We hire out camera sets for lectures, council meetings and small studios. We need a small remote pan and tilt camera head that our customers can't easily put out of order.

1. Carry a 1 kg camera, up to 100 mm wide, with a 1/4-20 thread and its centre of mass 40 mm above its base.
2. Pan 170° each way at 30°/s and tilt 80° each way at 25°/s, with box cameras that reach 50 mm from the screw. Camcorders that reach 95 mm need 45° of tilt. Camera leads may drag on pan with 0.5 N·m.
3. Return to stored shots within 0.5°, and hold the aim when power fails.
4. People will turn the camera by hand. Either axis must yield below 4 N·m without damage. A mounted head must survive a 40 N push at the camera plate.
5. Without camera and plugs: turn within a 280 mm circle, stay under 190 mm high and weigh at most 2.6 kg.
6. Run on 12 V and 15 W through a 5.5 × 2.1 mm plug. Provide LAN (RJ45), nine-pin RS-232, infrared reception and a power light.
7. Stand on a table, or mount on 3/8-16 and 1/4-20 tripod screws or on our bracket (four M4 on a 32 mm circle).
8. Keep the head's own wiring out of reach, and secure a camera lead bundle of 12 mm.
9. Our bench must be able to change either drive with hand tools.
10. Volume is 300 a year, in batches. Works cost is at most EUR 450, and tooling EUR 12,000.
11. We expect a small equipment maker with turning, milling, sheet work, welding, printing and electronics assembly. Its suppliers would include foundries, die casters, moulders, stampers, extruders, gear cutters, heat treaters, platers and catalogue houses.

# The design

**What the camera asks of each axis**

I put the camera plate 20 mm above the tilt axis, so the camera's centre lies 60 mm above it. At 80° the load is 9.81 N × 0.060 m × sin 80° = 0.58 N·m. Pan has to overcome 0.5 N·m of lead drag. The hand limit of 4 N·m is far above both, which leaves room for a joint that yields between them.

The tilt axis stands 120 mm above the table. A box camera's edge at 80° comes down to 120 + 20 cos 80° − 50 sin 80° = 74 mm, 11 mm above the yoke floor. A 95 mm camcorder at 45° comes down to 67 mm, above the base top at 52 mm.

A loose camera screw would soon be lost on hire. This one is turned up through a tapped hole in the plate, where its thin neck then runs free and its thread can't drop back. Without a camera it is turned back flush with the plate.

**Two arms, with the drive outside one**

A single arm would be simpler, but the camera and a 40 N downward push would then hang 62 mm from the tilt bearing: 50 N × 62 mm = 3.1 N·m. One ball bearing can't hold that square, so a second would have to go into the drive. A second arm comes from the same sheet and needs only a pin with its clip and washer, and a plastic bush.

The tilt drive could stand on the yoke floor between the arms. It needs about 34 mm of depth, so it would reach 97 mm, where the tilted camera comes down to 74 mm. It therefore goes outside the right arm, under a cover. The arms are 114 mm apart, which takes the 100 mm camera.

**Holding the aim without power**

A planetary gearmotor is efficient, but it runs backwards under a tilted camera unless a brake is added. A one-start worm holds by itself. With module 0.5 and 9 mm pitch diameter, its lead angle is atan(1.571 / 28.27) = 3.2°. It locks while mesh friction stays above about 0.052.

The price is efficiency, about 24 % at a friction of 0.16. An 80-tooth wheel and a 2:1 belt give 160:1. I count on a third of each stepper's holding torque at speed. The pan motor gets 0.6 A of its rated 1 A, to keep the head within 15 W:

- Pan: 0.12 × 0.6 / 3 × 160 × 0.24 = 0.92 N·m, against 0.5.
- Tilt: 0.095 / 3 × 160 × 0.24 = 1.2 N·m, against 0.58.

At 30°/s the pan motor turns at 800 rev/min.

A motor in line with the tilt worm would save the belt. Ear, coupling and a 45 mm motor would reach at least 70 mm above the axis, so the top would pass 190 mm. Pointing down, it would strike the base. The belt folds the motor alongside instead. The tilt motor has a 28 mm frame, because a 35 mm one on the same centre line would cut 2.5 mm into the arm. Pan has room for 35 mm.

**Yielding to a hand**

A worm that holds also breaks when forced, so each wheel is free on its shaft and clamped between two phenolic linings. Two nested disc springs press with 1360 N. With two faces, a 13.1 mm effective radius and greased friction of 0.05 to 0.1, the clutch would slip at 1.8 to 3.6 N·m. Lifting the camera from full tilt adds 0.58, and the 4.2 N·m would miss the hand limit by 0.2. So each clutch is checked when it is closed, and where it slips above 3.0 N·m its nuts are eased until it doesn't. Even the loosest clutch holds three times the camera's load.

The mesh must still bear 3.6 N·m, in case a clutch grips harder with age: 3.6 N·m / 20 mm = 180 N. On one tooth alone that is 180 / (5 × 0.5 × 0.39) = 185 MPa in bending. Cast phosphor bronze can yield below this, so the wheel's order must name a stronger grade. The worm's small bearings take the same 180 N as thrust, still to be checked against their rating. The worm is hardened 420 stainless with polished flanks. The wheel is bought in bronze, throated so that it bears along a line.

Encoders on both axes would notice a slip, but I left them out to save cost. An optical switch and a half-round vane give home, and the controller counts steps. After a slip the head must home again.

Pins stop pan at 173.6°, and a lug meets pins at 82.8° of tilt. The controller's widest limits are 170° and 80°.

**One drive frame for both axes**

The same milled aluminium frame carries the worm and its belt drive on both axes. On pan its 38 mm pilot centres on the bearing housing. On tilt a recess between that pilot and the mounting face takes the bearing. One frame at 600 a year needs one program and one set of jaws, which serves the cost aim. Motors, motor plates, shafts and the tilt stop differ.

The worm's second bearing is bonded in while a leaf spring loads it, so the worm has no end play. Mesh centre distance needs no setting. Wheel height does, because a throated wheel binds off centre, so a shim is picked in 0.05 mm steps.

**Bearings and structure**

The pan shaft runs in two 20 × 32 × 7 bearings, 9.5 mm between centres. A 40 N push at the plate acts 98 mm above them: 40 × 98 / 9.5 = 410 N on each. The overhung camera and drive add about 100 N. The static rating is above 2 kN.

Tilt runs in one 25 × 47 × 12 bearing and an 8 mm idler pin. With a single bearing, the platform's cheek steers the shaft, so the hub sits on a spot face milled square to the pivot line.

The yoke is 6 mm aluminium, about 0.35 kg. In steel it would weigh 1.0 kg and take the head past the mass limit. The thickness holds blind M3 threads without marking the visible faces.

**Wires across the pan joint**

A cable loop would wind through 340° in the 5 mm between base and yoke. An eight-way slip ring in the hollow pan shaft avoids this. Its 1 A contacts suit the tilt motor's 0.67 A. From there a 2.6 mm harness runs in a milled groove under the yoke and up into the cover, closed by a strip. A bought clip with a 15 mm ring holds the camera lead.

**Processes for 300 a year**

Base and tilt cover are sand-cast in A356. A die for the base could cost EUR 30,000, above the whole tooling allowance. Sand asks for draft, 3 mm walls and stock on machined faces. Yoke, platform and small plates are laser-cut. Yoke and platform are bent first and bored afterwards, so bending errors don't reach the pivots. Shafts and housing are turned. Only the small side cover and the cover's rubber rim need permanent moulds, both plain two-part ones.

**Assembly and bench repair**

1. Bond the pan bearings into their housing and screw it into the base.
2. Bond the slip ring into the pan shaft, then lay the harness and screw the shaft to the yoke.
3. Hang the platform on the idler pin, slide in the tilt drive, add its board and turn the camera screw into the plate.
4. Lower the yoke into the base, fit the pan drive from below and close its clutch.
5. Mount the main board on the bottom plate, plug in and close up.

Each drive unscrews with keys, a spanner and circlip pliers. A new wheel or frame needs its shim picked again. The worm's bearings are bonded into the frame, so worm and frame are changed as one, on tilt together with the hub. The slip ring is bonded, so it is changed together with its shaft.

**Check against the brief**

- Camera: 100 mm width met. The plate carries a captive 1/4-20 screw, which reaches 5 mm into the camera. Drive torque is met on calculation, with speed under load to be tested.
- Travel: met, 170° and 80°. A camera may reach 58 mm at 80° and 105 mm at 50°. Tilt is delivered limited to 50°, and must be set to 80° for the short cameras.
- Stored shots: to be tested. Mesh backlash alone gives 0.05 / 20 rad = 0.14°. After a hand has turned the camera, shots are missed until the head homes, on command or at the next power-up. This stays open: the buyer has yet to be asked whether that will do, and if not, encoders must be added.
- Holding without power: met on calculation, to be tested under vibration.
- Yielding: the torque is met as assembled, but freedom from damage waits for the wheel's bronze and the worm's bearings. The clutches alone are set to slip at 3.0 N·m at most. Lifting the camera from full tilt adds 0.58 N·m, and lead drag adds 0.5 on pan, which makes 3.6 at most against the 4 N·m. Whether the slip stays there as grease and linings age is to be tested.
- 40 N push: to be tested. On a tripod the 2 mm bottom plate is the softest link.
- Turning circle: met, about 250 mm. Height: met, 160 mm level and 164 mm at the worst tilt.
- Mass: budgeted at 2.1 kg, while the pieces add up to about 2.3, below the 2.6 allowed. To be weighed.
- Supply: 12 V met. With 0.8 A a phase in the pan motor, the estimated peak with both axes moving would be 1.3 A, or 15.6 W, and miss the 15 W by 0.6 W. The controller gives that motor 0.6 A, which cuts the heat in its windings by 1 − (0.6 / 0.8)² = 44 %. To save 0.6 W, only 0.6 / 0.44 = 1.4 W of its draw has to be such heat. Without 1 W for the electronics, its share of the peak by current is 14.6 × 0.8 / (0.8 + 0.67) = 7.9 W. But the 1.3 A is itself an estimate, so 15 W isn't shown until the draw is measured. If it is higher, the pan current must come down further.
- Sockets, infrared and power light: met.
- Mounts: met, but the tripod thread lies 20 mm off the pan axis, because the slip ring takes the centre.
- Wiring: met. Camera lead: the ring's ribs leave 14 mm, so a 12 mm bundle is kept in but can slide. To hold against a pull, it needs a smaller ring or a tie.
- Bench repair: met, with the shim and slip ring limits above.
- Cost and tooling: not costed, so both limits stay open until quotes for pieces, patterns and moulds are added up. The shared frame, sand castings, bought worm wheels and missing encoders serve them.

design.py (build123d, millimetres) builds the pieces and their assembly, and ends with product, the parts list, where each made piece names the folder of its shop programs. Its other words: bodies: what moves as one, the first standing still; joins: how the copies of a body hold; joints: a tree, each at 0 in the pose drawn; couples: gears, screws, belts and cables; cables: drawn only; order: each copy with the way it comes from, and how far; show: about six seconds of the product at work; carries: the load of its use; yearly: how many are made in a year; spec: the ratings, loads, sizes and flows of such a product; lead: screwed in along its way; drives: what moves each axis; tools: tool points with their payload; tolerances: datums, sizes and fits that matter, by piece. Part 1 of 3:

FILE: design.py
"""Remote pan and tilt camera head with LAN and RS-232C control."""

import math

from build123d import *


# ---------------------------------------------------------------- axes
# The pan axis is z; the tilt axis crosses it along x.
TILT_Z = 120
PAN_RANGE, TILT_RANGE = 170, 80  # each way

# ---------------------------------------------------------------- threads and fits
M3, M3_CORE, M3_CLEAR = 3, 2.5, 3.4
M4, M4_CORE = 4, 3.3
JACK_THREAD, JACK_PITCH = 2.845, 0.635  # 4-40 UNC, for the thumb screws of a D-sub lead
BLIND_TAP, BLIND_DRILL = 4.45, 5.2  # blind M3 holes in the yoke, which leave its show faces whole
DOWEL_D, DOWEL_SEAT, DOWEL_CORE = 3, 2.97, 2.8  # pins are pressed into their seats
LEAD_IN = 0.4
SLIP_FIT, CLOSE_FIT = 0.04, 0.02  # the first comes off the shaft, the second is added to the hole
TILT_PRESS, WORM_PRESS = 0.01, 0.005  # k5 journals in their bearings
DRAFT = 1
CAST_FILLET = 2
CAST_STOCK, REAR_STOCK = 1.5, 2.5
PLATE_EDGE = 0.6  # tumbled edge of yoke and platform

# ---------------------------------------------------------------- base
BASE_X, BASE_L, BASE_H = 10, 150.6, 52  # the pan axis lies left of the middle
BASE_FRONT, BASE_REAR = -61.8, 60.5
BASE_FRONT_R, BASE_REAR_R, BASE_EDGE_R = 12.5, 4, 2
BASE_WALL, REAR_WALL = 3.1, 3.5
BASE_LEFT, BASE_RIGHT = BASE_X - BASE_L / 2, BASE_X + BASE_L / 2
CEILING_Z = BASE_H - BASE_WALL
FOOT_Z, RELIEF_Z = 0.5, 3.5
RELIEF_L, RELIEF_W = 94, 86
NICK_W, NICK_H = 1.5, 1  # at each end of the front relief
CAST_Z = FOOT_Z - CAST_STOCK
LAMP_X, EYE_X, LAMP_Z = -14.5, 0, 46
LAMP_HOLE, LAMP_SINK, EYE_HOLE, EYE_RECESS = 3.2, 4.2, 3.4, 6
WALL_PAD_R = 5  # posts for the bottom screws
WALL_POSTS = {(-60, -34): 180, (-60, 6): 180, (80, -34): 0, (80, 34): 0, (20, -56.5): 270}  # each screw, and the way to its wall
BOTTOM_SCREWS = list(WALL_POSTS)
BOTTOM_TAP = 7
HUB_PAD_D, HUB_PAD_Z = 52.6, 46  # seat of the pan housing
SHAFT_HOLE = 29
BOSS_D, BOSS_DRAFT, BOSS_TAP = 8, 3, 6  # under the ceiling
PORT_X0, PORT_X1, PORT_Z = -38, 48, 26  # notch for the sockets
SWITCH_Y, SWITCH_W, SWITCH_Z = 33, 16, 20  # window behind the side cover
BOTTOM_T, BOTTOM_PLAY = 2, 0.4
REBATE_WALL, REBATE_REAR, REBATE_R = 2.1, 2.5, 5.5  # milled inside the corner feet for the bottom plate
BOTTOM_SINK = 6
PADS = [(BASE_X + side * half, y) for half, y in ((62, -51), (51, 51)) for side in (-1, 1)]  # the rear pair clears the standoffs
PAD_D, PAD_H = 10, 1.5
TRIPOD_X = 20  # as near the pan axis as the slip ring allows
TRIPOD_THREAD, TRIPOD_PITCH = 9.525, 1.5875  # 3/8-16 UNC tripod thread
REDUCER_THREAD, REDUCER_PITCH, REDUCER_L = 6.35, 1.27, 6  # 1/4-20 UNC tripod thread in a steel bush
REDUCER_COLLAR, REDUCER_COLLAR_H, COLLAR_SEAT, COLLAR_SEAT_H = 11, 0.8, 11.5, 0.9  # the bush seats just under the boss's face
TRIPOD_PIN, TRIPOD_PIN_D = (0, -14), 5.1  # for the anti-turn pin of an ISO 1222 tripod plate
BRACKET_PCD = 32  # four M4 for a bracket, 6 deep
TRIPOD_D, TRIPOD_H, TRIPOD_SPIGOT, TRIPOD_BOLT_R = 64, 3, 42, 27  # the wide flange stiffens the bottom plate
TRIPOD_SPIGOT_H = RELIEF_Z - 0.2  # its face lies below the cast feet, so a flat bracket bears on it
TRIPOD_SLOT = 8  # lets the slip ring's cores out
PANEL_T, PANEL_MARGIN = 1, 9  # connector plate
PANEL_SCREWS = [(x, z) for x in (PORT_X0 - 5, PORT_X1 + 5) for z in (9, 24)]
SIDE_Y0, SIDE_Z0, SIDE_Z1, SIDE_R = 18.4, 1.5, 50.5, 4.5
SIDE_FRONT, SIDE_REAR = 5, 9.7  # how far the wedge stands off the wall
SIDE_WALL, SIDE_EDGE_R, SIDE_LIP, SIDE_LIP_DRAFT = 2.5, 1.5, 3.5, 0.6
SIDE_BEAD, SIDE_BEAD_H = 0.7, 1.8  # along the wall
SIDE_TAB_L, SIDE_TAB_H = 13, 34  # behind the base
SIDE_SCREWS = [(-56.5, 16), (-56.5, 36)]

# ---------------------------------------------------------------- yoke
YOKE_T, YOKE_BEND_R, YOKE_Z, YOKE_W, YOKE_R = 6, 9, 57, 85, 12
ARM_X = 57  # inner face of both arms
FLOOR_LEFT, NECK_R = -45, 3
IDLER_W = 38
ARM_REAR, ARM_LOW, ARM_TOP, ARM_NECK_R = 82.5, 78, 160, 5
FLOOR_Z = YOKE_Z + YOKE_T
BEND_X, BEND_Z = ARM_X - YOKE_BEND_R, FLOOR_Z + YOKE_BEND_R
GROOVE_W, GROOVE_DEPTH, GROOVE_END_R, GROOVE_END_Z = 4, 3, 20, 84  # harness groove on the outside
STRIP_W, STRIP_T, STRIP_X0 = 18, 0.5, 22.5  # closes the groove
STRIP_SCREW_X, STRIP_SCREW_Y, STRIP_SCREW_Z = 28, 5.5, 76  # one under the floor, one on the arm
CLIP_X, CLIP_Y, CLIP_L, CLIP_W, CLIP_FOOT, CLIP_PAD = -3.7, -13.7, 35.5, 17, 3, 1.5
CLIP_RING_X, CLIP_RING_D, CLIP_BAND, CLIP_BAND_W = 1.3, 15, 1.2, 10
CLIP_HOLE_X, CLIP_HOLE_D = 13, 4.6

# ---------------------------------------------------------------- platform and idler
PLATFORM_T, PLATFORM_BEND_R, PLATFORM_W, PLATFORM_TOP = 4, 4, 78, 140
PLATFORM_LEFT, PLATFORM_RIGHT = -54.9, 52
CHEEK_LOW, CHEEK_R, CHEEK_IN = 106, 18, PLATFORM_RIGHT - PLATFORM_T
CAMERA_THREAD, CAMERA_PITCH = REDUCER_THREAD, 16  # 1/4-20 UNC; the holes are tapped, so that the camera screw can't drop out
CAMERA_NECK, CAMERA_NECK_L, CAMERA_TIP_L = 4.7, PLATFORM_T + 0.2, 4.8  # the neck runs free in the plate's thread
CAMERA_KNOB, CAMERA_KNOB_H = 16, 5
HUB_SCREW, HUB_SCREW_SINK, HUB_SCREW_HEAD, HUB_SCREW_L = 6, 12.2, 13.44, 16
HUB_SPIGOT_D, HUB_SPIGOT_H, HUB_MOUTH = 10, 1.2, 7.8  # centres the cheek
HUB_SEAT_D, HUB_SEAT_DEPTH = 31, 0.3  # spot face under the hub, square to the line of both pivot holes and masked
PIVOT_ZONE = 0.2  # the idler holes of platform and yoke lie so near the normal of the drive side's seat
HUB_DOWEL_R, HUB_DOWEL_ANGLE, HUB_DOWEL_L, HUB_DOWEL_DEPTH = 10, 50, 8, 5  # the screw clamps the cheek, the dowel clocks it
HUB_SLOT_W, HUB_SLOT_PLAY = DOWEL_D + CLOSE_FIT, 0.3  # the dowel's slot in the cheek: close across, free toward the spigot
IDLER_D, IDLER_HEAD_D, IDLER_RIM, IDLER_DOME, IDLER_L, IDLER_PRESS = 8, 19, 0.8, 2, 15.2, 0.04
BUSH_OD, BUSH_L, BUSH_FLANGE, BUSH_T = 10, 5.5, 15, 1
SHIM_OD, SHIM_T = 14, 0.5  # the left cheek floats 0.6 each way between shim and clip
ECLIP_GROOVE, ECLIP_OD, ECLIP_T, ECLIP_SLOT, ECLIP_AT = 6, 12, 0.7, 0.8, 13.2  # DIN 6799

# ---------------------------------------------------------------- drive unit, the same on both axes
# Unit frame: z along the axis from the mounting face, the worm along x on the -y side.
MODULE, WHEEL_TEETH, PRESSURE_ANGLE, BACKLASH = 0.5, 80, 20, 0.05
WHEEL_W, WHEEL_CHAMFER, WORM_PD, WORM_L = 5, 0.3, 9, 14
WHEEL_PD, WORM_LEAD = MODULE * WHEEL_TEETH, math.pi * MODULE
WORM_OD, WORM_ROOT = WORM_PD + 2 * MODULE, WORM_PD - 2.5 * MODULE
WORM_Y, WORM_Z = -(WHEEL_PD + WORM_PD) / 2, 15
WORM_NECK, WORM_CHAMFER, WORM_FLAT_L, JOURNAL_D, SHAFT_FLAT = 6.8, 0.3, 4, 5, 2
WORM_BEARING = (JOURNAL_D, 11, 5)  # 685
WORM_SEAT = WORM_BEARING[1] + CLOSE_FIT  # the flanged bearing is bonded in first, the other under the leaf's 10 N, so the worm has no end play
WORM_FLANGE_D, WORM_FLANGE_SEAT, WORM_FLANGE_T = 12.5, 13, 1
FRAME_T, FRAME_X, FRAME_Y, FRAME_R = 7.5, 28.5, 35.5, 5
FRAME_SHOULDER, FRAME_HIP, FRAME_WAIST, FRAME_CROWN = 25, -11, -19.5, 18
FRAME_PILOT = 38  # centres the frame on the pan housing within 0.02, so the centre distance needs no setting
FRAME_NOTCH_X, FRAME_NOTCH_R = -33, 5.5  # its edge keeps the harness outside the stop lug's sweep
FRAME_SCREWS = [(0, -32.6), (-23, 21), (23, 21)]
FRAME_CBORE, FRAME_GRIP = 6, 4.4
EAR_IN, EAR_OUT, EAR_Y0, EAR_Y1, EAR_TOP = 10.5, 15.5, -36.5, -17.5, 23.5
EAR_RELIEF_R = WHEEL_PD / 2 + MODULE + 0.5  # clears the wheel
EAR_SCREWS = [(-33, WORM_Z - 5), (-33, WORM_Z + 5)]
STOP_R, STOP_ANGLE, STOP_PIN_L = 26.5, 110, 12
STOP_LUG_R, STOP_LUG_ANGLE = 26.8, 24
MOTOR_PLATE_T, MOTOR_SLIDE, RETAINER_HOLE = 2, 2, 9.5
LEAF_T, LEAF_SET, LEAF_ARM, LEAF_TOE = 0.3, 0.2, 2.5, 4.4
SPACER_L, SPACER_BORE = 2.5, 5.1
BELT_PITCH, BELT_TEETH, BELT_W, BELT_BACK, BELT_LAND = 2, 55, 6, 0.38, 0.25
BELT_TOOTH = [(0.22, 0.7), (0.48, 0.47), (0.68, 0)]
BELT_SPAN = 30.58  # between the shafts, for the 110 mm belt
MOTOR_TEETH, WORM_TEETH = 16, 32
WORM_TURN = 3 * 360 / WORM_TEETH  # as fitted, so that a straight driver passes the wheel to both set screws
WORM_PHASE = 0.25 + WORM_TURN / 360  # of a lead: a thread then stands in the wheel's gap
PULLEY_HUB_D, PULLEY_HUB_L, PULLEY_FLANGE_T, PULLEY_FACE, PULLEY_GROOVE = 13, 5, 1, 7, 0.75
PULLEY_L = PULLEY_HUB_L + 2 * PULLEY_FLANGE_T + PULLEY_FACE
PULLEY_X = EAR_OUT + SPACER_L
WORM_FAR, WORM_END = -EAR_OUT - LEAF_SET, PULLEY_X + PULLEY_L  # the floating bearing stands proud of its ear
WORM_GAP = WORM_LEAD / 2 - 2.5 * MODULE * math.tan(math.radians(PRESSURE_ANGLE))  # width of the groove's floor
MOTOR_Y = WORM_Y - BELT_SPAN
PAN_MOTOR = dict(side=35, length=28, pitch=26, thread=3, deep=4, corner=4)  # NEMA 14
TILT_MOTOR = dict(side=28, length=45, pitch=23, thread=2.5, deep=2.5, corner=2.5)  # NEMA 11; its holes take 2 mm of screw and no more
MOTOR_PILOT, MOTOR_PILOT_H, MOTOR_SHAFT_L, MOTOR_CAP = 22, 2, 16, 7  # both motors are ordered with the shaft cut short and a flat on it
MOTOR_LEAD = 8  # the lead leaves the rear cap so far off the shaft
# Slip clutch, from the shaft's shoulder outward
SEAT_D, SEAT_PITCH, SHAFT_END = 16, 1, 28.6
SEAT_KEY = dict(d=SEAT_D, plus=6.5, minus=6.8, broach=10.4)  # flats on +x and -x; they are unequal, so the vane fits with its flag on +x only
KEY_PLAY, ROUND_PLAY = 0.02, 0.1  # across the broached flats; on the laser-cut radius
CLUTCH_D, CLUTCH_T, FRICTION_ID, FRICTION_T = 34, 2, 16.4, 1
WHEEL_SHIM_T = 0.4  # picked at assembly, in steps of 0.05, to put the wheel's throat on the worm's axis within 0.05
# Two nested springs, each 1.85 high when free, give 1360 N on the flat of their curve: 0.2 of wear costs a ninth of it.
# The greased linings (friction 0.05 to 0.1, two faces at 13.1 radius) slip at 1.8 to 3.6 N m; where a clutch passes 3.0, its nuts are eased.
DISC_OD, DISC_ID, DISC_T, DISC_FITTED = 31.5, 16.3, 0.8, 1.1
NUT_AF, NUT_H = 19, 2.5
VANE_R, VANE_HUB_R, VANE_T = 24, 12, 0.8
WHEEL_Z = WORM_Z - WHEEL_W / 2
SHOULDER_Z = WHEEL_Z - FRICTION_T - WHEEL_SHIM_T - CLUTCH_T
OUTER_PLATE_Z = WHEEL_Z + WHEEL_W + FRICTION_T
DISC_Z = OUTER_PLATE_Z + CLUTCH_T
NUT_Z = DISC_Z + DISC_T + DISC_FITTED
VANE_Z = NUT_Z + NUT_H
THREAD_Z = NUT_Z - 1.5 * SEAT_PITCH

# ---------------------------------------------------------------- pan shaft and bearings
PAN_UNIT_Z = 39.5
PAN_BEARING = (20, 32, 7)  # 6804
PAN_BEARING_SEAT = PAN_BEARING[1] + CLOSE_FIT  # G7: the outer rings are bonded in, home on the lip, so the wheel keeps its height
PAN_JOURNAL = PAN_BEARING[0] - 0.01  # g6: the inner rings slide under the wave washer
PAN_BEARING_TOP, PAN_SPACER_H, PAN_SPACER_D, PAN_SPACER_ID = 50.5, 2.5, 31.9, 29.5
PAN_BEARING_LOW = PAN_BEARING_TOP - 2 * PAN_BEARING[2] - PAN_SPACER_H
HOUSING_FLANGE_D, HOUSING_FLANGE_T, HOUSING_SPIGOT, HOUSING_LIP, HOUSING_BOLT_R = 52, 3, 36, 2, 22.5
HOUSING_TOP = PAN_BEARING_TOP - 0.2
PAN_FLANGE_D, PAN_FLANGE_T, PAN_BOLT_R, PAN_BOLTS, PAN_CBORE, PAN_CBORE_H = 44, 4, 17, 6, 6.2, 1.7
PAN_SHOULDER_D, PAN_SPIGOT_D, PAN_SPIGOT_H = 23, 16, 2
PAN_BORE, PAN_MOUTH, PAN_MOUTH_ANGLE = 9.7, 14, 60  # passes the harness's upper plug, and flares where the lead turns
PAN_DOWEL, PAN_DOWEL_L, PAN_DOWEL_DEPTH = (-PAN_BOLT_R, 0), 8, 4  # clocks notch and flats to the yoke
PAN_RECESS = PAN_SPIGOT_H + 0.3
PAN_STOP_R, PAN_STOP_ANGLE, PAN_STOP_DEPTH, PAN_STOP_BOSS = 36, 45, 4, 10
PAN_STOP_D, PAN_STOP_SEAT, PAN_STOP_CORE, BASE_STOP_L, YOKE_STOP_L = 4, 3.97, 3.8, 16, 8
WAVE_OD, WAVE_ID, WAVE_T, WAVE_H = 28, 20.3, 0.3, 0.9  # 1.8 high when free
CIRCLIP_T, CIRCLIP_SLOT = 1.2, 1.3
PAN_CIRCLIP = dict(groove=19, lug=4, back=2.6, gap=3.6)
PAN_CIRCLIP_Z = PAN_BEARING_LOW - WAVE_H - CIRCLIP_T
SLIP_RING_D, SLIP_RING_L, SLIP_RING_SEAT = 10, 18, 10.05  # its case turns with the shaft
SPINDLE_D, SPINDLE_FLATS, SPINDLE_OUT = 5, 4, 2.5  # its spindle stands still in the stay's fork
STAY_W, STAY_T, STAY_NOSE, STAY_PLAY, STAY_POST_L = 8, 1, 3.5, 0.2, 8

# ---------------------------------------------------------------- tilt shaft and cover, in the unit frame
TILT_UNIT_X = ARM_X + YOKE_T
TILT_BEARING = (25, 47, 12)  # 6005
TILT_BEARING_SEAT = TILT_BEARING[1] + CLOSE_FIT  # slides into the arm
TILT_BEARING_OUT = 5.3  # stands so far into the drive frame
TILT_BEARING_IN = TILT_BEARING_OUT - TILT_BEARING[2]
TILT_JOURNAL, TILT_SHOULDER_Z = TILT_BEARING[0] + TILT_PRESS, SHOULDER_Z + CLUTCH_T - 0.2  # the journal ends inside the stop plate
FRAME_CAP = TILT_BEARING[1] - 0.02  # N7: the bearing is pressed home on the frame's shoulder with retaining compound, which keeps it there when warm
STOP_KEY = dict(d=TILT_BEARING[0], plus=10, minus=10, broach=16)  # the stop plate is keyed on two flats of the journal
HUB_D, HUB_FACE, HUB_TAP = 30, PLATFORM_RIGHT - HUB_SEAT_DEPTH - TILT_UNIT_X, 15
TILT_BORE, TILT_BORE_DEPTH = 10, 17  # lightens the shaft
TILT_CIRCLIP = dict(groove=23.9, lug=4.4, back=3, gap=4.2)
COVER_Y, COVER_L, COVER_W, COVER_R, COVER_TOP, COVER_EDGE_R = -20, 121, 76, 10, 33.8, 1.5
COVER_WALL = 3
COVER_POST_L, COVER_STUD_L, COVER_PAD_D = 30, 3.5, 10  # the posts' studs are cut short for the blind holes
COVER_POSTS = [(-28.5, -33), (-28.5, 31), (28.5, -71), (28.5, 31)]  # the first stands beside the motor
SINK_D = 6.72  # for ISO 10642 M3
RIM_T, RIM_H, RIM_EDGE_R = 2, 6.3, 1.8
RIM_LIP, RIM_SQUEEZE, RIM_HUG = 1, 0.25, 0.3
COVER_MOUTH = RIM_LIP - CAST_STOCK
RIM_SEAT_Z, RIM_STOCK = 6, 1.7  # a cast band that is milled to the rim's seat
STRIP_TOP = TILT_Z - COVER_W / 2 - RIM_T - 0.3

# ---------------------------------------------------------------- boards and sockets
BOARD_T, BOARD_HOLE = 1.6, 3.2
MAIN_X0, MAIN_X1, MAIN_Y0, MAIN_Y1, MAIN_TAB_Y = -58, 73, 14, 55.5, 60
MAIN_POST_L, MAIN_POST_D = 6, 4.2
MAIN_Z = RELIEF_Z - BOTTOM_T + MAIN_POST_L
MAIN_TOP = MAIN_Z + BOARD_T
MAIN_SCREWS = [(-54, 51), (-16, 52), (69, 51), (69, 18), (-24, 18)]
DC_X, LAN_X, SERIAL_X = -26, -2, 28
DC_BODY, DC_AXIS, DC_BARREL, DC_DEPTH, DC_GRIP_L = (9, 14.5, 11), 6.5, 5.5, 9.5, 28  # 5.5 x 2.1 barrel jack
LAN_BODY, LAN_MOUTH = (16, 21.3, 13.5), (11.9, 14, 7)  # RJ45, 8P8C
SERIAL_BODY, SERIAL_SHELL, SERIAL_SCREWS = (30.8, 12.7, 12.5), (17.8, 6, 9.2), 25  # DE-9
SOCKET_PEGS = [(LAN_X, 9.95, 11.4, 3.25), (LAN_X, 13, 15.5, 1.6), (SERIAL_X, 9.5, SERIAL_SCREWS, 3.2)]  # middle, distance from the rear, span, hole
DC_TABS = [(DC_X, 13.75, 0), (DC_X, 7.75, 0), (DC_X - 4.7, 10.75, 90)]
JST_ZH = dict(pitch=1.5, depth=6, height=3.7, plug_in=3.5)
JST_SH = dict(pitch=1, depth=4.25, height=2.95, plug_in=3)
PLUG_OUT, PLUG_GRIP = 2, 0.03
TILT_PORT, FRONT_PORT, PAN_PORT = (-49, 15), (-34.5, 15), (-41.5, 46)  # socket mouths on the main board
AXIS_X0, AXIS_X1, AXIS_Y0, AXIS_POST_L = -20, 19, 18.4, 12
AXIS_SCREWS = [(-7, 31.5), (14, 31.5)]
AXIS_Z = FRAME_T + AXIS_POST_L
AXIS_TOP = AXIS_Z + BOARD_T
STAY_AT, STAY_Z = AXIS_SCREWS[1], AXIS_TOP + STAY_POST_L
AXIS_PORT_X, AXIS_PORT_Y, MOTOR_PORT_Y = -19, 27, 28
SENSOR_Y, SENSOR_BODY, SENSOR_SLOT, SENSOR_THROAT = 24.5, (5, 10, 7.6), 3, 6
FRONT_X0, FRONT_X1, FRONT_Y0, FRONT_Y1 = -28, 12, -55.5, -41
FRONT_SCREWS = [(-7.2, -45.5), (7.2, -45.5)]
FRONT_PORT_Y = -48
LAMP_BACK, LAMP_LEG_Y, LAMP_LEG_PITCH, EYE_SET_BACK, EYE_STAGGER = -56, -53.5, 2.54, 0.5, 2.2
HARNESS_D, LEAD_D, CORD_D, CORE_D, FINE_CORE_D = 2.6, 2, 1.8, 0.9, 0.7
GRIP_X, GRIP_Y, GRIP_FOOT, GRIP_AXIS, GRIP_BAND, GRIP_W = TILT_PORT[0], -4, (12, 10, 1.2), 3, 1.2, 5  # keeps a pull off the slip ring

PAN_UNIT = Plane(origin=(0, 0, PAN_UNIT_Z), x_dir=(0, -1, 0), z_dir=(0, 0, -1))
TILT_UNIT = Plane(origin=(TILT_UNIT_X, 0, TILT_Z), x_dir=(0, 0, 1), z_dir=(1, 0, 0))
UP = (Align.CENTER, Align.CENTER, Align.MIN)
DOWN = (Align.CENTER, Align.CENTER, Align.MAX)


def polar(radius, degrees):
    return radius * math.cos(math.radians(degrees)), radius * math.sin(math.radians(degrees))


CAMERA_HOLES = [(0, 0), *(polar(CAMERA_PITCH, 90 * k) for k in range(4))]
PAN_SCREWS = [polar(PAN_BOLT_R, 30 + k * 360 / PAN_BOLTS) for k in range(PAN_BOLTS)]
HOUSING_SCREWS = [polar(HOUSING_BOLT_R, 45 + 90 * k) for k in range(4)]
TRIPOD_SCREWS, BRACKET_HOLES = ([polar(radius, 45 + 90 * k) for k in range(4)] for radius in (TRIPOD_BOLT_R, BRACKET_PCD / 2))
BOSS_SCREWS = [(TRIPOD_X + x, y) for x, y in TRIPOD_SCREWS]
STOP_PINS = [polar(STOP_R, 90 + side * STOP_ANGLE) for side in (1, -1)]
STRIP_FLOOR_SCREW, STRIP_ARM_SCREW = (STRIP_SCREW_X, STRIP_SCREW_Y), (STRIP_SCREW_Z - TILT_Z, STRIP_SCREW_Y)  # the second in the tilt unit's frame
HUB_DOWEL = polar(HUB_DOWEL_R, 90 + HUB_DOWEL_ANGLE)
BASE_STOP, YOKE_STOP = polar(PAN_STOP_R, PAN_STOP_ANGLE), polar(PAN_STOP_R, PAN_STOP_ANGLE + 180)
PAN_BOSSES = [(-y, -x) for x, y in FRAME_SCREWS] + FRONT_SCREWS
LAMP_LEGS = [(-LAMP_LEG_PITCH / 2, 0), (LAMP_LEG_PITCH / 2, 0)]
EYE_LEGS = [LAMP_LEGS[0], (0, EYE_STAGGER), LAMP_LEGS[1]]


# ================================================================ shared features
def corners(sketch, *points):
    """The sketch's vertices at these points."""
    return [v for v in sketch.vertices() if any(math.dist((v.X, v.Y), p) < 0.01 for p in points)]


def sharp_edges(part):
    """Edges whose two faces meet at a corner."""
    normals = {}
    for face in part.faces():
        for edge in face.edges():
            normals.setdefault(edge, []).append(face.normal_at(edge @ 0.5))
    return [edge for edge, pair in normals.items() if len(pair) == 2 and pair[0].dot(pair[1]) < 0.9]


def turned(*profile):
    """A body of revolution about z from (radius, z) corners."""
    with BuildPart(mode=Mode.PRIVATE) as body:
        with BuildSketch(Plane.XZ):
            with BuildLine():
                Polyline(*profile, close=True)
            make_face()
        revolve(axis=Axis.Z)
    return body.part


def ring(outside, inside, height):
    with BuildPart() as body:
        Cylinder(outside / 2, height, align=UP)
        Hole(inside / 2)
    return body.part


def blind_hole(d, depth, core, core_depth):
    """A tapped or reamed hole below z = 0, and the flat-bottomed core hole that goes on under it."""
    return turned((0, 0), (d / 2, 0), (d / 2, -depth), (core / 2, -depth), (core / 2, -core_depth), (0, -core_depth))


def cast_boss(d, height):
    """A boss hanging from z = 0, with draft and a root fillet."""
    root = d / 2 + height * math.tan(math.radians(BOSS_DRAFT))
    with BuildPart(mode=Mode.PRIVATE) as boss:
        with BuildSketch(Plane.XZ) as section:
            Polygon((0, 0.5), (0, -height), (d / 2, -height), (root, 0), (root + 2.2, 0), (root + 2.2, 0.5), align=None)
            fillet(corners(section, (root, 0)), CAST_FILLET)
        revolve(axis=Axis.Z)
    return boss.part


# ================================================================ base
def shell_block():
    """The base's outside as it is cast, with stock on its rim and rear face."""
    rear = BASE_REAR + REAR_STOCK
    with BuildPart(mode=Mode.PRIVATE) as block:
        with BuildSketch(Plane.XY.offset(CAST_Z)) as outside:
            with Locations((BASE_X, BASE_FRONT)):
                Rectangle(BASE_L, rear - BASE_FRONT, align=(Align.CENTER, Align.MIN))
            fillet(outside.vertices().group_by(Axis.Y)[0], BASE_FRONT_R)
            fillet(outside.vertices().group_by(Axis.Y)[-1], BASE_REAR_R)
        extrude(amount=BASE_H - CAST_Z, taper=DRAFT)
        fillet(block.edges().group_by(Axis.Z)[-1], BASE_EDGE_R)
    return block.part


def shell_casting():
    """The base shell as it is cast, with stock on its bosses."""
    wall = BASE_WALL
    with BuildPart() as casting:
        add(shell_block())
        with BuildPart(mode=Mode.SUBTRACT) as room:
            with BuildSketch(Plane.XY.offset(CAST_Z)) as inside:
                with Locations((BASE_X, BASE_FRONT + wall)):
                    Rectangle(BASE_L - 2 * wall, BASE_REAR - BASE_FRONT - wall - REAR_WALL, align=(Align.CENTER, Align.MIN))
                fillet(inside.vertices().group_by(Axis.Y)[0], BASE_FRONT_R - wall)
                fillet(inside.vertices().group_by(Axis.Y)[-1], BASE_REAR_R)
            extrude(amount=CEILING_Z - CAST_Z, taper=DRAFT)
            fillet(room.edges().group_by(Axis.Z)[-1], CAST_FILLET)
        tall = CEILING_Z + 1 - CAST_Z
        post = Cone(WALL_PAD_R, WALL_PAD_R + tall * math.tan(math.radians(DRAFT)), tall, align=UP, mode=Mode.PRIVATE)
        post = split(post, Plane.YZ.offset(1.2), Keep.BOTTOM, mode=Mode.PRIVATE)
        with Locations(*[Location((x, y, CAST_Z), (0, 0, angle)) * Pos(1.8, 0) for (x, y), angle in WALL_POSTS.items()]):  # half-round posts on the walls
            add(post)
        with Locations((0, 0, CEILING_Z)):
            add(cast_boss(HUB_PAD_D, CEILING_Z - HUB_PAD_Z + CAST_STOCK))
            with Locations(*PAN_BOSSES):
                add(cast_boss(BOSS_D, CEILING_Z - PAN_UNIT_Z + CAST_STOCK))
            with Locations(BASE_STOP):
                add(cast_boss(PAN_STOP_BOSS, CEILING_Z - PAN_UNIT_Z + CAST_STOCK))
    return casting.part


def rebate_outline(play):
    """The milled seat inside the corner feet, less this play."""
    inset = REBATE_WALL + play
    with BuildSketch(mode=Mode.PRIVATE) as outline:
        with Locations((BASE_X, BASE_FRONT + inset)):
            Rectangle(BASE_L - 2 * inset, BASE_REAR - REBATE_REAR - play - BASE_FRONT - inset, align=(Align.CENTER, Align.MIN))
        fillet(outline.vertices().group_by(Axis.Y)[0], BASE_FRONT_R - inset)
        fillet(outline.vertices().group_by(Axis.Y)[-1], REBATE_R - play)
    return outline.sketch


def make_base_shell():
    with BuildPart() as shell:
        add(shell_casting())
        split(bisect_by=Plane.XY.offset(FOOT_Z))
        split(bisect_by=Plane.XZ.offset(-BASE_REAR))
        with Locations((BASE_X, 0, RELIEF_Z)):  # reliefs between the corner feet, which take the bottom plate
            Box(RELIEF_L, 2 * BASE_L, RELIEF_Z, align=DOWN, mode=Mode.SUBTRACT)
            Box(2 * BASE_L, RELIEF_W, RELIEF_Z, align=DOWN, mode=Mode.SUBTRACT)
        extrude(rebate_outline(0), amount=RELIEF_Z, mode=Mode.SUBTRACT)
        with Locations(*[(BASE_X + side * (RELIEF_L - NICK_W) / 2, BASE_FRONT, RELIEF_Z + NICK_H) for side in (1, -1)]):
            Box(NICK_W, 4 * BASE_WALL, RELIEF_Z, align=DOWN, mode=Mode.SUBTRACT)
        with Locations(((PORT_X0 + PORT_X1) / 2, BASE_REAR, PORT_Z)):
            Box(PORT_X1 - PORT_X0, 4 * BASE_WALL, PORT_Z, align=DOWN, mode=Mode.SUBTRACT)
        with Locations((BASE_LEFT, SWITCH_Y, SWITCH_Z)):
            Box(4 * BASE_WALL, SWITCH_W, SWITCH_Z, align=DOWN, mode=Mode.SUBTRACT)
        with Locations(*[(x, y, PAN_UNIT_Z) for x, y in [*PAN_BOSSES, BASE_STOP]]):  # faces of the bosses
            Cylinder(BOSS_D, 2, align=DOWN, mode=Mode.SUBTRACT)
        with Locations((0, 0, HUB_PAD_Z)):  # seat of the pan housing
            Cylinder(HOUSING_FLANGE_D / 2 + 0.5, HUB_PAD_Z - PAN_UNIT_Z, align=DOWN, mode=Mode.SUBTRACT)
            Cylinder(HOUSING_SPIGOT / 2, PAN_BEARING_TOP - HUB_PAD_Z, align=UP, mode=Mode.SUBTRACT)
        with Locations((0, 0, BASE_H)):
            Hole(SHAFT_HOLE / 2, BASE_H - HUB_PAD_Z)
            with Locations(*HOUSING_SCREWS):
                Hole(M3 / 2, BASE_H - HUB_PAD_Z)
            with Locations(BASE_STOP):
                Hole(PAN_STOP_SEAT / 2, BASE_H - PAN_UNIT_Z)
        with Locations(*[Location((x, y, PAN_UNIT_Z), (180, 0, 0)) for x, y in PAN_BOSSES]):
            add(blind_hole(M3, BOSS_TAP, M3_CORE, BOSS_TAP + 1.5), mode=Mode.SUBTRACT)
        with Locations(*[Location((x, y, RELIEF_Z), (180, 0, 0)) for x, y in BOTTOM_SCREWS]):
            add(blind_hole(M3, BOTTOM_TAP, M3_CORE, BOTTOM_TAP + 1.5), mode=Mode.SUBTRACT)
        with Locations(*[Location((x, BASE_REAR, z), (-90, 0, 0)) for x, z in PANEL_SCREWS + SIDE_SCREWS]):
            Hole(M3 / 2, 2 * BASE_WALL)
        with Locations(Plane.XZ.offset(-front_face(LAMP_Z))):
            for x, d, sink in ((LAMP_X, LAMP_HOLE, LAMP_SINK), (EYE_X, EYE_HOLE, EYE_RECESS)):
                with Locations((x, LAMP_Z, 0.5)):
                    CounterSinkHole(d / 2, sink / 2 + 0.5, 1.7 * BASE_WALL, 90)
    return shell.part


def front_face(z):
    """y of the shell's drafted front at this height."""
    return BASE_FRONT + (z - CAST_Z) * math.tan(math.radians(DRAFT))


def bottom_blank():
    """The bottom plate before its screw holes are drilled."""
    with BuildPart() as plate:
        with BuildSketch():
            add(rebate_outline(BOTTOM_PLAY))
            with Locations((BASE_X, (BASE_FRONT + BASE_REAR) / 2)):  # tongues under the four walls
                RectangleRounded(RELIEF_L - 2 * BOTTOM_PLAY, BASE_REAR - BASE_FRONT - 2 * BOTTOM_PLAY, 1)
            with Locations((BASE_X, 0)):
                RectangleRounded(BASE_L - 2 * BOTTOM_PLAY, RELIEF_W - 2 * BOTTOM_PLAY, 1)
        extrude(amount=BOTTOM_T)
        with Locations(*MAIN_SCREWS):
            Hole(MAIN_POST_D / 2)
        with Locations((TRIPOD_X, 0)):
            Hole(TRIPOD_SPIGOT / 2 + 0.15)
    return plate.part


def make_bottom_plate():
    with BuildPart() as plate:
        add(bottom_blank())
        with Locations(*[Location((x, y, 0), (180, 0, 0)) for x, y in BOTTOM_SCREWS + BOSS_SCREWS]):
            CounterSinkHole(M3_CLEAR / 2, BOTTOM_SINK / 2, BOTTOM_T, 90)
    return plate.part


def make_tripod_boss():
    spigot, flange, c = TRIPOD_SPIGOT / 2, TRIPOD_D / 2, LEAD_IN
    with BuildPart() as boss:
        add(turned((0, -TRIPOD_SPIGOT_H), (spigot - c, -TRIPOD_SPIGOT_H), (spigot, c - TRIPOD_SPIGOT_H), (spigot, 0), (flange, 0), (flange, TRIPOD_H), (0, TRIPOD_H)))
        with Locations(Location((0, 0, -TRIPOD_SPIGOT_H), (180, 0, 0))):
            CounterBoreHole(TRIPOD_THREAD / 2, COLLAR_SEAT / 2, COLLAR_SEAT_H, TRIPOD_SPIGOT_H + TRIPOD_H)
        for places, d in ((TRIPOD_SCREWS, M3), (BRACKET_HOLES, M4), ([TRIPOD_PIN], TRIPOD_PIN_D)):
            with Locations(*places):
                Hole(d / 2)
        with BuildSketch():
            SlotCenterPoint((-flange, 0), (-TRIPOD_X, 0), TRIPOD_SLOT)
        extrude(amount=TRIPOD_H, mode=Mode.SUBTRACT)
    return boss.part


def d_shape(width, height):
    """Outline of a D-sub shell, the long side up."""
    lean = height * math.tan(math.radians(10))
    with BuildSketch(mode=Mode.PRIVATE) as shape:
        Polygon((-width / 2, height / 2), (lean - width / 2, -height / 2), (width / 2 - lean, -height / 2), (width / 2, height / 2), align=None)
        fillet(shape.vertices(), 2)
    return shape.sketch


def make_connector_plate():
    with BuildPart() as plate:
        with BuildSketch():
            with Locations(((PORT_X0 + PORT_X1) / 2, RELIEF_Z)):
                RectangleRounded(PORT_X1 - PORT_X0 + 2 * PANEL_MARGIN, PORT_Z, 2, align=(Align.CENTER, Align.MIN))
            with Locations((LAN_X, MAIN_TOP + LAN_BODY[2] / 2)):
                Rectangle(LAN_BODY[0] + 0.8, LAN_BODY[2] + 0.8, mode=Mode.SUBTRACT)
            with Locations((DC_X, MAIN_TOP + DC_AXIS)):
                Circle(DC_BARREL / 2 + 2.75, mode=Mode.SUBTRACT)
            with Locations((SERIAL_X, MAIN_TOP + SERIAL_BODY[2] / 2)):
                add(d_shape(SERIAL_SHELL[0] + 1.6, SERIAL_SHELL[2] + 1.4), mode=Mode.SUBTRACT)
                with GridLocations(SERIAL_SCREWS, 0, 2, 1):
                    Circle(M3_CLEAR / 2, mode=Mode.SUBTRACT)
            with Locations(*PANEL_SCREWS):
                Circle(M3_CLEAR / 2, mode=Mode.SUBTRACT)
        extrude(amount=PANEL_T)
    return plate.part


def side_outline(inset):
    """The side cover on the wall. x runs to the rear, y along the height and z away from the wall."""
    rear = BASE_REAR + SIDE_WALL
    with BuildSketch(mode=Mode.PRIVATE) as outline:
        with Locations(((SIDE_Y0 + rear) / 2, (SIDE_Z0 + SIDE_Z1) / 2)):
            RectangleRounded(rear - SIDE_Y0 - 2 * inset, SIDE_Z1 - SIDE_Z0 - 2 * inset, SIDE_R - inset)
    return outline.sketch


def side_wedge(inset):
    """The side cover's wedge, inset from its outer faces."""
    slope = (SIDE_REAR - SIDE_FRONT) / (BASE_REAR + SIDE_WALL - SIDE_Y0)
    with BuildPart(mode=Mode.PRIVATE) as wedge:
        extrude(side_outline(inset), amount=SIDE_REAR + 1, taper=DRAFT)
        split(bisect_by=Plane((SIDE_Y0, 0, SIDE_FRONT - inset), z_dir=(-slope, 0, 1)), keep=Keep.BOTTOM)
        fillet(wedge.faces().sort_by(Axis.Z)[-1].edges(), 0.5 if inset else SIDE_EDGE_R)
    return wedge.part


def side_block():
    """The wedge with its bead, which runs out at the rear corners."""
    with BuildPart(mode=Mode.PRIVATE) as block:
        with Locations((-SIDE_BEAD, 0)):
            add(extrude(side_outline(-SIDE_BEAD), amount=SIDE_BEAD_H, taper=DRAFT, mode=Mode.PRIVATE))
        fillet(block.edges().group_by(Axis.Z)[-1], 0.5)
        add(side_wedge(0))
    return block.part


def side_moulding():
    """The side cover before its holes are drilled."""
    with BuildPart() as cover:
        add(side_block())
        add(side_wedge(SIDE_WALL), mode=Mode.SUBTRACT)
        for height, reach in ((SIDE_Z1 - SIDE_Z0, SIDE_LIP), (SIDE_TAB_H, SIDE_TAB_L)):  # lip and tab round the rear corner
            with BuildSketch():
                add(side_outline(0))
                with Locations((BASE_REAR, (SIDE_Z0 + SIDE_Z1) / 2)):
                    Rectangle(2 * SIDE_WALL, height, align=(Align.MIN, Align.CENTER), mode=Mode.INTERSECT)
            extrude(amount=-reach, taper=SIDE_LIP_DRAFT)
    return cover.part


def make_side_cover():
    with BuildPart() as cover:
        add(side_moulding())
        with Locations(*[Location((BASE_REAR, z, BASE_LEFT - x), (0, 90, 0)) for x, z in SIDE_SCREWS]):
            Cylinder(M3_CLEAR / 2, 3 * SIDE_WALL, mode=Mode.SUBTRACT)
    return cover.part


# ================================================================ pan axis
def make_pan_housing():
    bore, lip, body, spigot, flange = PAN_BEARING_SEAT / 2, PAN_SPACER_ID / 2, (FRAME_PILOT - SLIP_FIT) / 2, (HOUSING_SPIGOT - SLIP_FIT) / 2, HOUSING_FLANGE_D / 2
    low, under, c = PAN_BEARING_LOW - HOUSING_LIP, HUB_PAD_Z - HOUSING_FLANGE_T, LEAD_IN
    with BuildPart() as housing:
        add(turned((lip, low), (body - c, low), (body, low + c), (body, under), (flange, under), (flange, HUB_PAD_Z), (spigot, HUB_PAD_Z), (spigot, HOUSING_TOP - c),
                   (spigot - c, HOUSING_TOP), (bore + c, HOUSING_TOP), (bore, HOUSING_TOP - c), (bore, PAN_BEARING_LOW), (lip, PAN_BEARING_LOW)))
        with Locations(*[(x, y, HUB_PAD_Z) for x, y in HOUSING_SCREWS]):
            Hole(M3_CLEAR / 2, HOUSING_FLANGE_T)
    return housing.part


def make_bearing_spacer():
    with BuildPart() as spacer:
        add(ring(PAN_SPACER_D, PAN_SPACER_ID, PAN_SPACER_H))
    return spacer.part


def clutch_end(journal, shoulder):
    """Corners of a shaft from its journal's end over the clutch seat and the M16 x 1 thread."""
    seat, c = (SEAT_D - SLIP_FIT) / 2, LEAD_IN
    return [(journal / 2, shoulder - c), (journal / 2 - c, shoulder), (seat, shoulder), (seat, SHAFT_END - SEAT_PITCH / 2), (seat - SEAT_PITCH / 2, SHAFT_END)]


def key_flats(key, length):
    """What the mill takes off a shaft, from z = 0 outward, to leave its two flats."""
    with BuildPart(mode=Mode.PRIVATE) as waste:
        for x, align in ((key["plus"], Align.MIN), (-key["minus"], Align.MAX)):
            with Locations((x, 0, 0)):
                Box(key["d"] / 2, key["d"], length, align=(align, Align.CENTER, Align.MIN))
    return waste.part


def make_pan_shaft():
    """In the unit frame: the flange lies toward -z."""
    face, shoulder = PAN_UNIT_Z - YOKE_Z, PAN_UNIT_Z - PAN_BEARING_TOP
    top, spigot, bore, seat, c = face - PAN_SPIGOT_H, (PAN_SPIGOT_D - SLIP_FIT) / 2, PAN_BORE / 2, SLIP_RING_SEAT / 2, LEAD_IN
    flare = (PAN_MOUTH / 2 - bore) / math.tan(math.radians(PAN_MOUTH_ANGLE / 2))
    with BuildPart() as shaft:
        add(turned((bore, top + flare), (PAN_MOUTH / 2, top), (spigot - c, top), (spigot, top + c), (spigot, face), (PAN_FLANGE_D / 2, face),
                   (PAN_FLANGE_D / 2, face + PAN_FLANGE_T), (PAN_SHOULDER_D / 2, face + PAN_FLANGE_T), (PAN_SHOULDER_D / 2, shoulder), (PAN_JOURNAL / 2, shoulder),
                   *clutch_end(PAN_JOURNAL, SHOULDER_Z), (seat, SHAFT_END), (seat, SHAFT_END - SLIP_RING_L), (bore, SHAFT_END - SLIP_RING_L)))
        with Locations((0, 0, PAN_UNIT_Z - PAN_CIRCLIP_Z - CIRCLIP_SLOT)):
            add(ring(PAN_BEARING[0] + 1, PAN_CIRCLIP["groove"], CIRCLIP_SLOT), mode=Mode.SUBTRACT)
        with Locations((0, 0, SHOULDER_Z)):
            add(key_flats(SEAT_KEY, SHAFT_END), mode=Mode.SUBTRACT)
        with Locations((0, 0, face)):  # lets the harness out toward the yoke's groove
            Box(GROOVE_W, PAN_SPIGOT_D, PAN_SPIGOT_H, align=(Align.CENTER, Align.MAX, Align.MAX), mode=Mode.SUBTRACT)
        with Locations(*[(-y, -x, face + PAN_FLANGE_T) for x, y in PAN_SCREWS]):
            CounterBoreHole(M3_CLEAR / 2, PAN_CBORE / 2, PAN_CBORE_H, PAN_FLANGE_T)
        with Locations((-PAN_DOWEL[1], -PAN_DOWEL[0], face + PAN_FLANGE_T)):
            Hole((DOWEL_D + CLOSE_FIT) / 2, PAN_FLANGE_T)
    return shaft.part


def make_slip_ring_stay():
    """A fork from the pan axis along x to its post."""
    reach = math.hypot(*STAY_AT)
    with BuildPart() as stay:
        with BuildSketch():
            with Locations((-STAY_NOSE, 0)):
                RectangleRounded(STAY_NOSE + reach + STAY_W / 2, STAY_W, 1, align=(Align.MIN, Align.CENTER))
            SlotCenterPoint((-STAY_NOSE, 0), (1, 0), SPINDLE_FLATS + STAY_PLAY, mode=Mode.SUBTRACT)
            with Locations((reach, 0)):
                Circle(M3_CLEAR / 2, mode=Mode.SUBTRACT)
        extrude(amount=STAY_T)
    return stay.part


# ================================================================ yoke
def bend_section(side, inner, outer):
    """A quarter ring about the centre of the yoke's right (1) or left (-1) bend."""
    with BuildSketch(mode=Mode.PRIVATE) as section:
        with Locations((side * BEND_X, BEND_Z)):
            Circle(outer)
            Circle(inner, mode=Mode.SUBTRACT)
            Rectangle(outer, outer, align=(Align.MIN if side > 0 else Align.MAX, Align.MAX), mode=Mode.INTERSECT)
    return section.sketch


def yoke_floor():
    half, neck = YOKE_W / 2, IDLER_W / 2
    with BuildSketch(mode=Mode.PRIVATE) as floor:
        Polygon((BEND_X, -half), (BEND_X, half), (FLOOR_LEFT, half), (FLOOR_LEFT, neck), (-ARM_X, neck), (-ARM_X, -neck), (FLOOR_LEFT, -neck), (FLOOR_LEFT, -half), align=None)
        fillet(corners(floor, (FLOOR_LEFT, half), (FLOOR_LEFT, -half)), YOKE_R)
        fillet(corners(floor, (FLOOR_LEFT, neck), (FLOOR_LEFT, -neck)), NECK_R)
        split(bisect_by=Plane.YZ.offset(-BEND_X))
    return floor.sketch


def drive_arm():
    half = YOKE_W / 2
    with BuildSketch(mode=Mode.PRIVATE) as arm:
        Polygon((-half, BEND_Z), (half, BEND_Z), (half, ARM_LOW), (ARM_REAR, ARM_LOW), (ARM_REAR, ARM_TOP), (-half, ARM_TOP), align=None)
        fillet(corners(arm, (ARM_REAR, ARM_LOW), (ARM_REAR, ARM_TOP), (-half, ARM_TOP)), YOKE_R)
        fillet(corners(arm, (half, ARM_LOW)), ARM_NECK_R)
    return arm.sketch


def idler_arm():
    with BuildSketch(mode=Mode.PRIVATE) as arm:
        with Locations((0, TILT_Z)):
            Circle(IDLER_W / 2)
            Rectangle(IDLER_W, TILT_Z - BEND_Z, align=(Align.CENTER, Align.MAX))
    return arm.sketch

def make_yoke():
    outer = YOKE_BEND_R + YOKE_T
    with BuildPart() as yoke:
        with BuildSketch(Plane.XY.offset(YOKE_Z)):
            add(yoke_floor())
        extrude(amount=YOKE_T)
        for side, width, arm in ((1, YOKE_W, drive_arm()), (-1, IDLER_W, idler_arm())):
            with BuildSketch(Plane.XZ):
                add(bend_section(side, YOKE_BEND_R, outer))
            extrude(amount=width / 2, both=True)
            with BuildSketch(Plane.YZ.offset(side * ARM_X)):
                add(arm)
            extrude(amount=side * YOKE_T)
        fillet(sharp_edges(yoke.part), PLATE_EDGE)
        with Locations(TILT_UNIT):
            CounterSinkHole(TILT_BEARING_SEAT / 2, TILT_BEARING_SEAT / 2 + LEAD_IN, YOKE_T, 90)
            with Locations(*FRAME_SCREWS, *COVER_POSTS, STRIP_ARM_SCREW):
                add(blind_hole(M3, BLIND_TAP, M3_CORE, BLIND_DRILL), mode=Mode.SUBTRACT)
        with Locations(Location((-ARM_X, 0, TILT_Z), (0, 90, 0))):
            Hole(IDLER_D / 2, YOKE_T)
        with Locations(Location((0, 0, YOKE_Z), (180, 0, 0))):
            Hole(PAN_SPIGOT_D / 2, PAN_RECESS)
            with Locations(*[(x, -y) for x, y in [*PAN_SCREWS, STRIP_FLOOR_SCREW]]):
                add(blind_hole(M3, BLIND_TAP, M3_CORE, BLIND_DRILL), mode=Mode.SUBTRACT)
        with Locations(Location((*PAN_DOWEL, YOKE_Z), (180, 0, 0))):
            add(blind_hole(DOWEL_SEAT, PAN_DOWEL_DEPTH + 0.4, DOWEL_CORE, BLIND_DRILL), mode=Mode.SUBTRACT)
        with Locations(Location((*YOKE_STOP, YOKE_Z), (180, 0, 0))):
            add(blind_hole(PAN_STOP_SEAT, PAN_STOP_DEPTH + 0.4, PAN_STOP_CORE, BLIND_DRILL), mode=Mode.SUBTRACT)
        with BuildSketch(Plane.XZ):  # harness groove, from the pan axis round the bend into the cover
            low, out = YOKE_Z + GROOVE_DEPTH, TILT_UNIT_X - GROOVE_DEPTH
            with Locations((0, low - GROOVE_END_R), (out + GROOVE_END_R, GROOVE_END_Z)):
                Circle(GROOVE_END_R)
            with Locations((0, low)):
                Rectangle(BEND_X, 2 * GROOVE_DEPTH, align=(Align.MIN, Align.MAX))
            add(bend_section(1, outer - GROOVE_DEPTH, outer + GROOVE_DEPTH))
            with Locations((out, BEND_Z)):
                Rectangle(2 * GROOVE_DEPTH, GROOVE_END_Z - BEND_Z, align=(Align.MIN, Align.MIN))
        extrude(amount=GROOVE_W / 2, both=True, mode=Mode.SUBTRACT)
    return yoke.part


def make_harness_strip():
    outer = YOKE_BEND_R + YOKE_T
    with BuildPart() as strip:
        with BuildSketch(Plane.XZ):
            with Locations((STRIP_X0, YOKE_Z)):
                Rectangle(BEND_X - STRIP_X0, STRIP_T, align=(Align.MIN, Align.MAX))
            add(bend_section(1, outer, outer + STRIP_T))
            with Locations((TILT_UNIT_X, BEND_Z)):
                Rectangle(STRIP_T, STRIP_TOP - BEND_Z, align=(Align.MIN, Align.MIN))
        extrude(amount=STRIP_W / 2, both=True)
        with Locations((*STRIP_FLOOR_SCREW, YOKE_Z), TILT_UNIT.location * Pos(*STRIP_ARM_SCREW, STRIP_T)):
            Hole(M3_CLEAR / 2, STRIP_T)
    return strip.part


def make_cable_clip():
    bore, latch = CLIP_RING_D / 2, CLIP_RING_X - CLIP_RING_D / 2
    with BuildPart() as clip:
        Box(CLIP_L, CLIP_W, CLIP_FOOT, align=UP)
        fillet(clip.edges().filter_by(Axis.Z), 1)
        with BuildSketch(Plane.XZ):
            with Locations((CLIP_RING_X, CLIP_FOOT + bore + 0.5)):
                Circle(bore + CLIP_BAND)
            Polygon((latch - 6.5, 2), (CLIP_RING_X + 7, 2), (CLIP_RING_X + 7.5, 7), (latch + 2, 16.5), (latch - 2, 15), (latch - 5.5, 14), (latch - 6.8, 12.3), (latch - 6.8, 10.4),
                    (latch - 5.5, 10), (latch - 7.2, 9.3), (latch - 9, 6.6), (latch - 9, 5.4), (latch - 6.5, 5.4), align=None)
            with Locations((CLIP_RING_X, CLIP_FOOT + bore + 0.5)):
                Circle(bore, mode=Mode.SUBTRACT)
                with PolarLocations(bore, 5, 210, 150):  # ribs that grip the cable
                    Circle(0.5)
            Polygon((latch + 1, 8), (latch + 1, 8.4), (latch - 3, 10.4), (latch - 5, 10.4), (latch - 5, 10), (latch - 3.1, 10), align=None, mode=Mode.SUBTRACT)  # seam of the latch
        extrude(amount=CLIP_BAND_W / 2, both=True)
        with Locations(*[Location((latch - 4.5, side * CLIP_BAND_W / 2, 12), (-90 * side, 0, 0)) for side in (1, -1)]):  # dimples in the latch
            Hole(0.8, 0.5)
        with Locations((CLIP_HOLE_X, 0, CLIP_FOOT)):
            Hole(CLIP_HOLE_D / 2, CLIP_FOOT)
    return clip.part


def make_clip_pad():
    with BuildPart() as pad:
        Box(CLIP_L - 0.4, CLIP_W - 0.2, CLIP_PAD, align=UP)
    return pad.part


# ================================================================ tilt axis
def cheek_outline():
    with BuildSketch(mode=Mode.PRIVATE) as cheek:
        with Locations((0, CHEEK_LOW)):
            Rectangle(PLATFORM_W, PLATFORM_TOP - CHEEK_LOW + 1, align=(Align.CENTER, Align.MIN))
        fillet(cheek.vertices().group_by(Axis.Y)[0], CHEEK_R)
    return cheek.sketch


def dowel_slot():
    """In the tilt unit's frame; it points at the tilt axis."""
    with BuildSketch(mode=Mode.PRIVATE) as slot:
        with Locations(HUB_DOWEL):
            SlotCenterToCenter(HUB_SLOT_PLAY, HUB_SLOT_W, rotation=90 + HUB_DOWEL_ANGLE)
    return slot.sketch


def make_platform():
    width, height = PLATFORM_RIGHT - PLATFORM_LEFT, 3 * (PLATFORM_TOP - CHEEK_LOW)
    with BuildPart() as platform:
        with BuildSketch(Plane.XZ):
            with Locations(((PLATFORM_LEFT + PLATFORM_RIGHT) / 2, PLATFORM_TOP - height / 2)):
                RectangleRounded(width, height, PLATFORM_BEND_R + PLATFORM_T)
                RectangleRounded(width - 2 * PLATFORM_T, height - 2 * PLATFORM_T, PLATFORM_BEND_R, mode=Mode.SUBTRACT)
        extrude(amount=PLATFORM_W, both=True)
        with BuildSketch(Plane.YZ):
            add(cheek_outline())
        extrude(amount=width, both=True, mode=Mode.INTERSECT)
        fillet(sharp_edges(platform.part), PLATE_EDGE)
        with Locations(*[(x, y, PLATFORM_TOP) for x, y in CAMERA_HOLES]):
            Hole(CAMERA_THREAD / 2, PLATFORM_T)
        with Locations(Location((CHEEK_IN, 0, TILT_Z), (0, -90, 0))):
            CounterSinkHole(HUB_SPIGOT_D / 2, HUB_SCREW_SINK / 2, PLATFORM_T, 90)
        with BuildSketch(TILT_UNIT.offset(HUB_FACE)):
            Circle(HUB_SEAT_D / 2)
        extrude(amount=HUB_SEAT_DEPTH, mode=Mode.SUBTRACT)
        with BuildSketch(TILT_UNIT.offset(HUB_FACE)):
            add(dowel_slot())
        extrude(amount=-PLATFORM_T, mode=Mode.SUBTRACT)
        chamfer(platform.edges(Select.LAST).group_by(Axis.X)[-1], LEAD_IN)
        with Locations(Location((PLATFORM_LEFT, 0, TILT_Z), (0, -90, 0))):
            Hole(BUSH_OD / 2, PLATFORM_T)
    return platform.part


def make_tilt_shaft():
    """In the unit frame: the hub lies toward -z."""
    hub, spigot, end, c = HUB_D / 2, (HUB_SPIGOT_D - SLIP_FIT) / 2, HUB_FACE - HUB_SPIGOT_H, LEAD_IN
    with BuildPart() as shaft:
        add(turned((0, end), (spigot - c, end), (spigot, end + c), (spigot, HUB_FACE), (hub - c, HUB_FACE), (hub, HUB_FACE + c), (hub, TILT_BEARING_IN), (TILT_JOURNAL / 2, TILT_BEARING_IN),
                   *clutch_end(TILT_JOURNAL, TILT_SHOULDER_Z), (0, SHAFT_END)))
        with Locations((0, 0, TILT_BEARING_OUT)):
            add(ring(TILT_BEARING[0] + 1, TILT_CIRCLIP["groove"], CIRCLIP_SLOT), mode=Mode.SUBTRACT)
        with Locations((0, 0, TILT_SHOULDER_Z)):
            add(key_flats(SEAT_KEY, SHAFT_END), mode=Mode.SUBTRACT)
        with Locations((0, 0, SHOULDER_Z)):  # the stop plate sits on these ledges
            add(key_flats(STOP_KEY, CLUTCH_T), mode=Mode.SUBTRACT)
        with Locations((0, 0, SHAFT_END)):
            Hole(TILT_BORE / 2, TILT_BORE_DEPTH)
        with Locations(Location((0, 0, end), (180, 0, 0))):
            add(blind_hole(HUB_SCREW, HUB_TAP, HUB_SCREW - 1, HUB_TAP + 2), mode=Mode.SUBTRACT)
            CounterSinkHole(HUB_SCREW / 2, HUB_MOUTH / 2, HUB_SPIGOT_H, 90)
        with Locations(Location((*HUB_DOWEL, HUB_FACE), (180, 0, 0))):
            add(blind_hole(DOWEL_SEAT, HUB_DOWEL_DEPTH, DOWEL_CORE, HUB_DOWEL_DEPTH + 1), mode=Mode.SUBTRACT)
    return shaft.part


IDLER_DOME_R = ((IDLER_HEAD_D / 2) ** 2 + (IDLER_DOME - IDLER_RIM) ** 2) / (2 * (IDLER_DOME - IDLER_RIM))


def make_idler_pin():
    seat, run, head, c = (IDLER_D + IDLER_PRESS) / 2, (IDLER_D - SLIP_FIT) / 2, IDLER_HEAD_D / 2, LEAD_IN
    with BuildPart() as pin:
        with BuildSketch(Plane.XZ):
            with BuildLine():
                Polyline((head, -IDLER_RIM), (head, 0), (seat, 0), (seat, YOKE_T - c), (run, YOKE_T), (run, IDLER_L - c), (run - c, IDLER_L), (0, IDLER_L), (0, -IDLER_DOME))
                TangentArc((0, -IDLER_DOME), (head, -IDLER_RIM), tangent=(1, 0))
            make_face()
        revolve(axis=Axis.Z)
        with Locations((0, 0, ECLIP_AT)):
            add(ring(IDLER_D + 1, ECLIP_GROOVE, ECLIP_SLOT), mode=Mode.SUBTRACT)
    return pin.part


def cover_block():
    """The tilt cover's outside as it is cast, in the unit frame, with stock on its edge and on the rim's seat."""
    with BuildPart(mode=Mode.PRIVATE) as block:
        with BuildSketch(Plane.XY.offset(COVER_MOUTH)):
            with Locations((0, COVER_Y)):
                RectangleRounded(COVER_W, COVER_L, COVER_R)
        extrude(amount=COVER_TOP - COVER_MOUTH, taper=DRAFT)
        fillet(block.edges().group_by(Axis.Z)[-1], COVER_EDGE_R)
        with BuildSketch(Plane.XY.offset(COVER_MOUTH)):
            with Locations((0, COVER_Y)):
                RectangleRounded(COVER_W + 2 * RIM_STOCK, COVER_L + 2 * RIM_STOCK, COVER_R + RIM_STOCK)
        extrude(amount=RIM_SEAT_Z - COVER_MOUTH, taper=DRAFT)
    return block.part
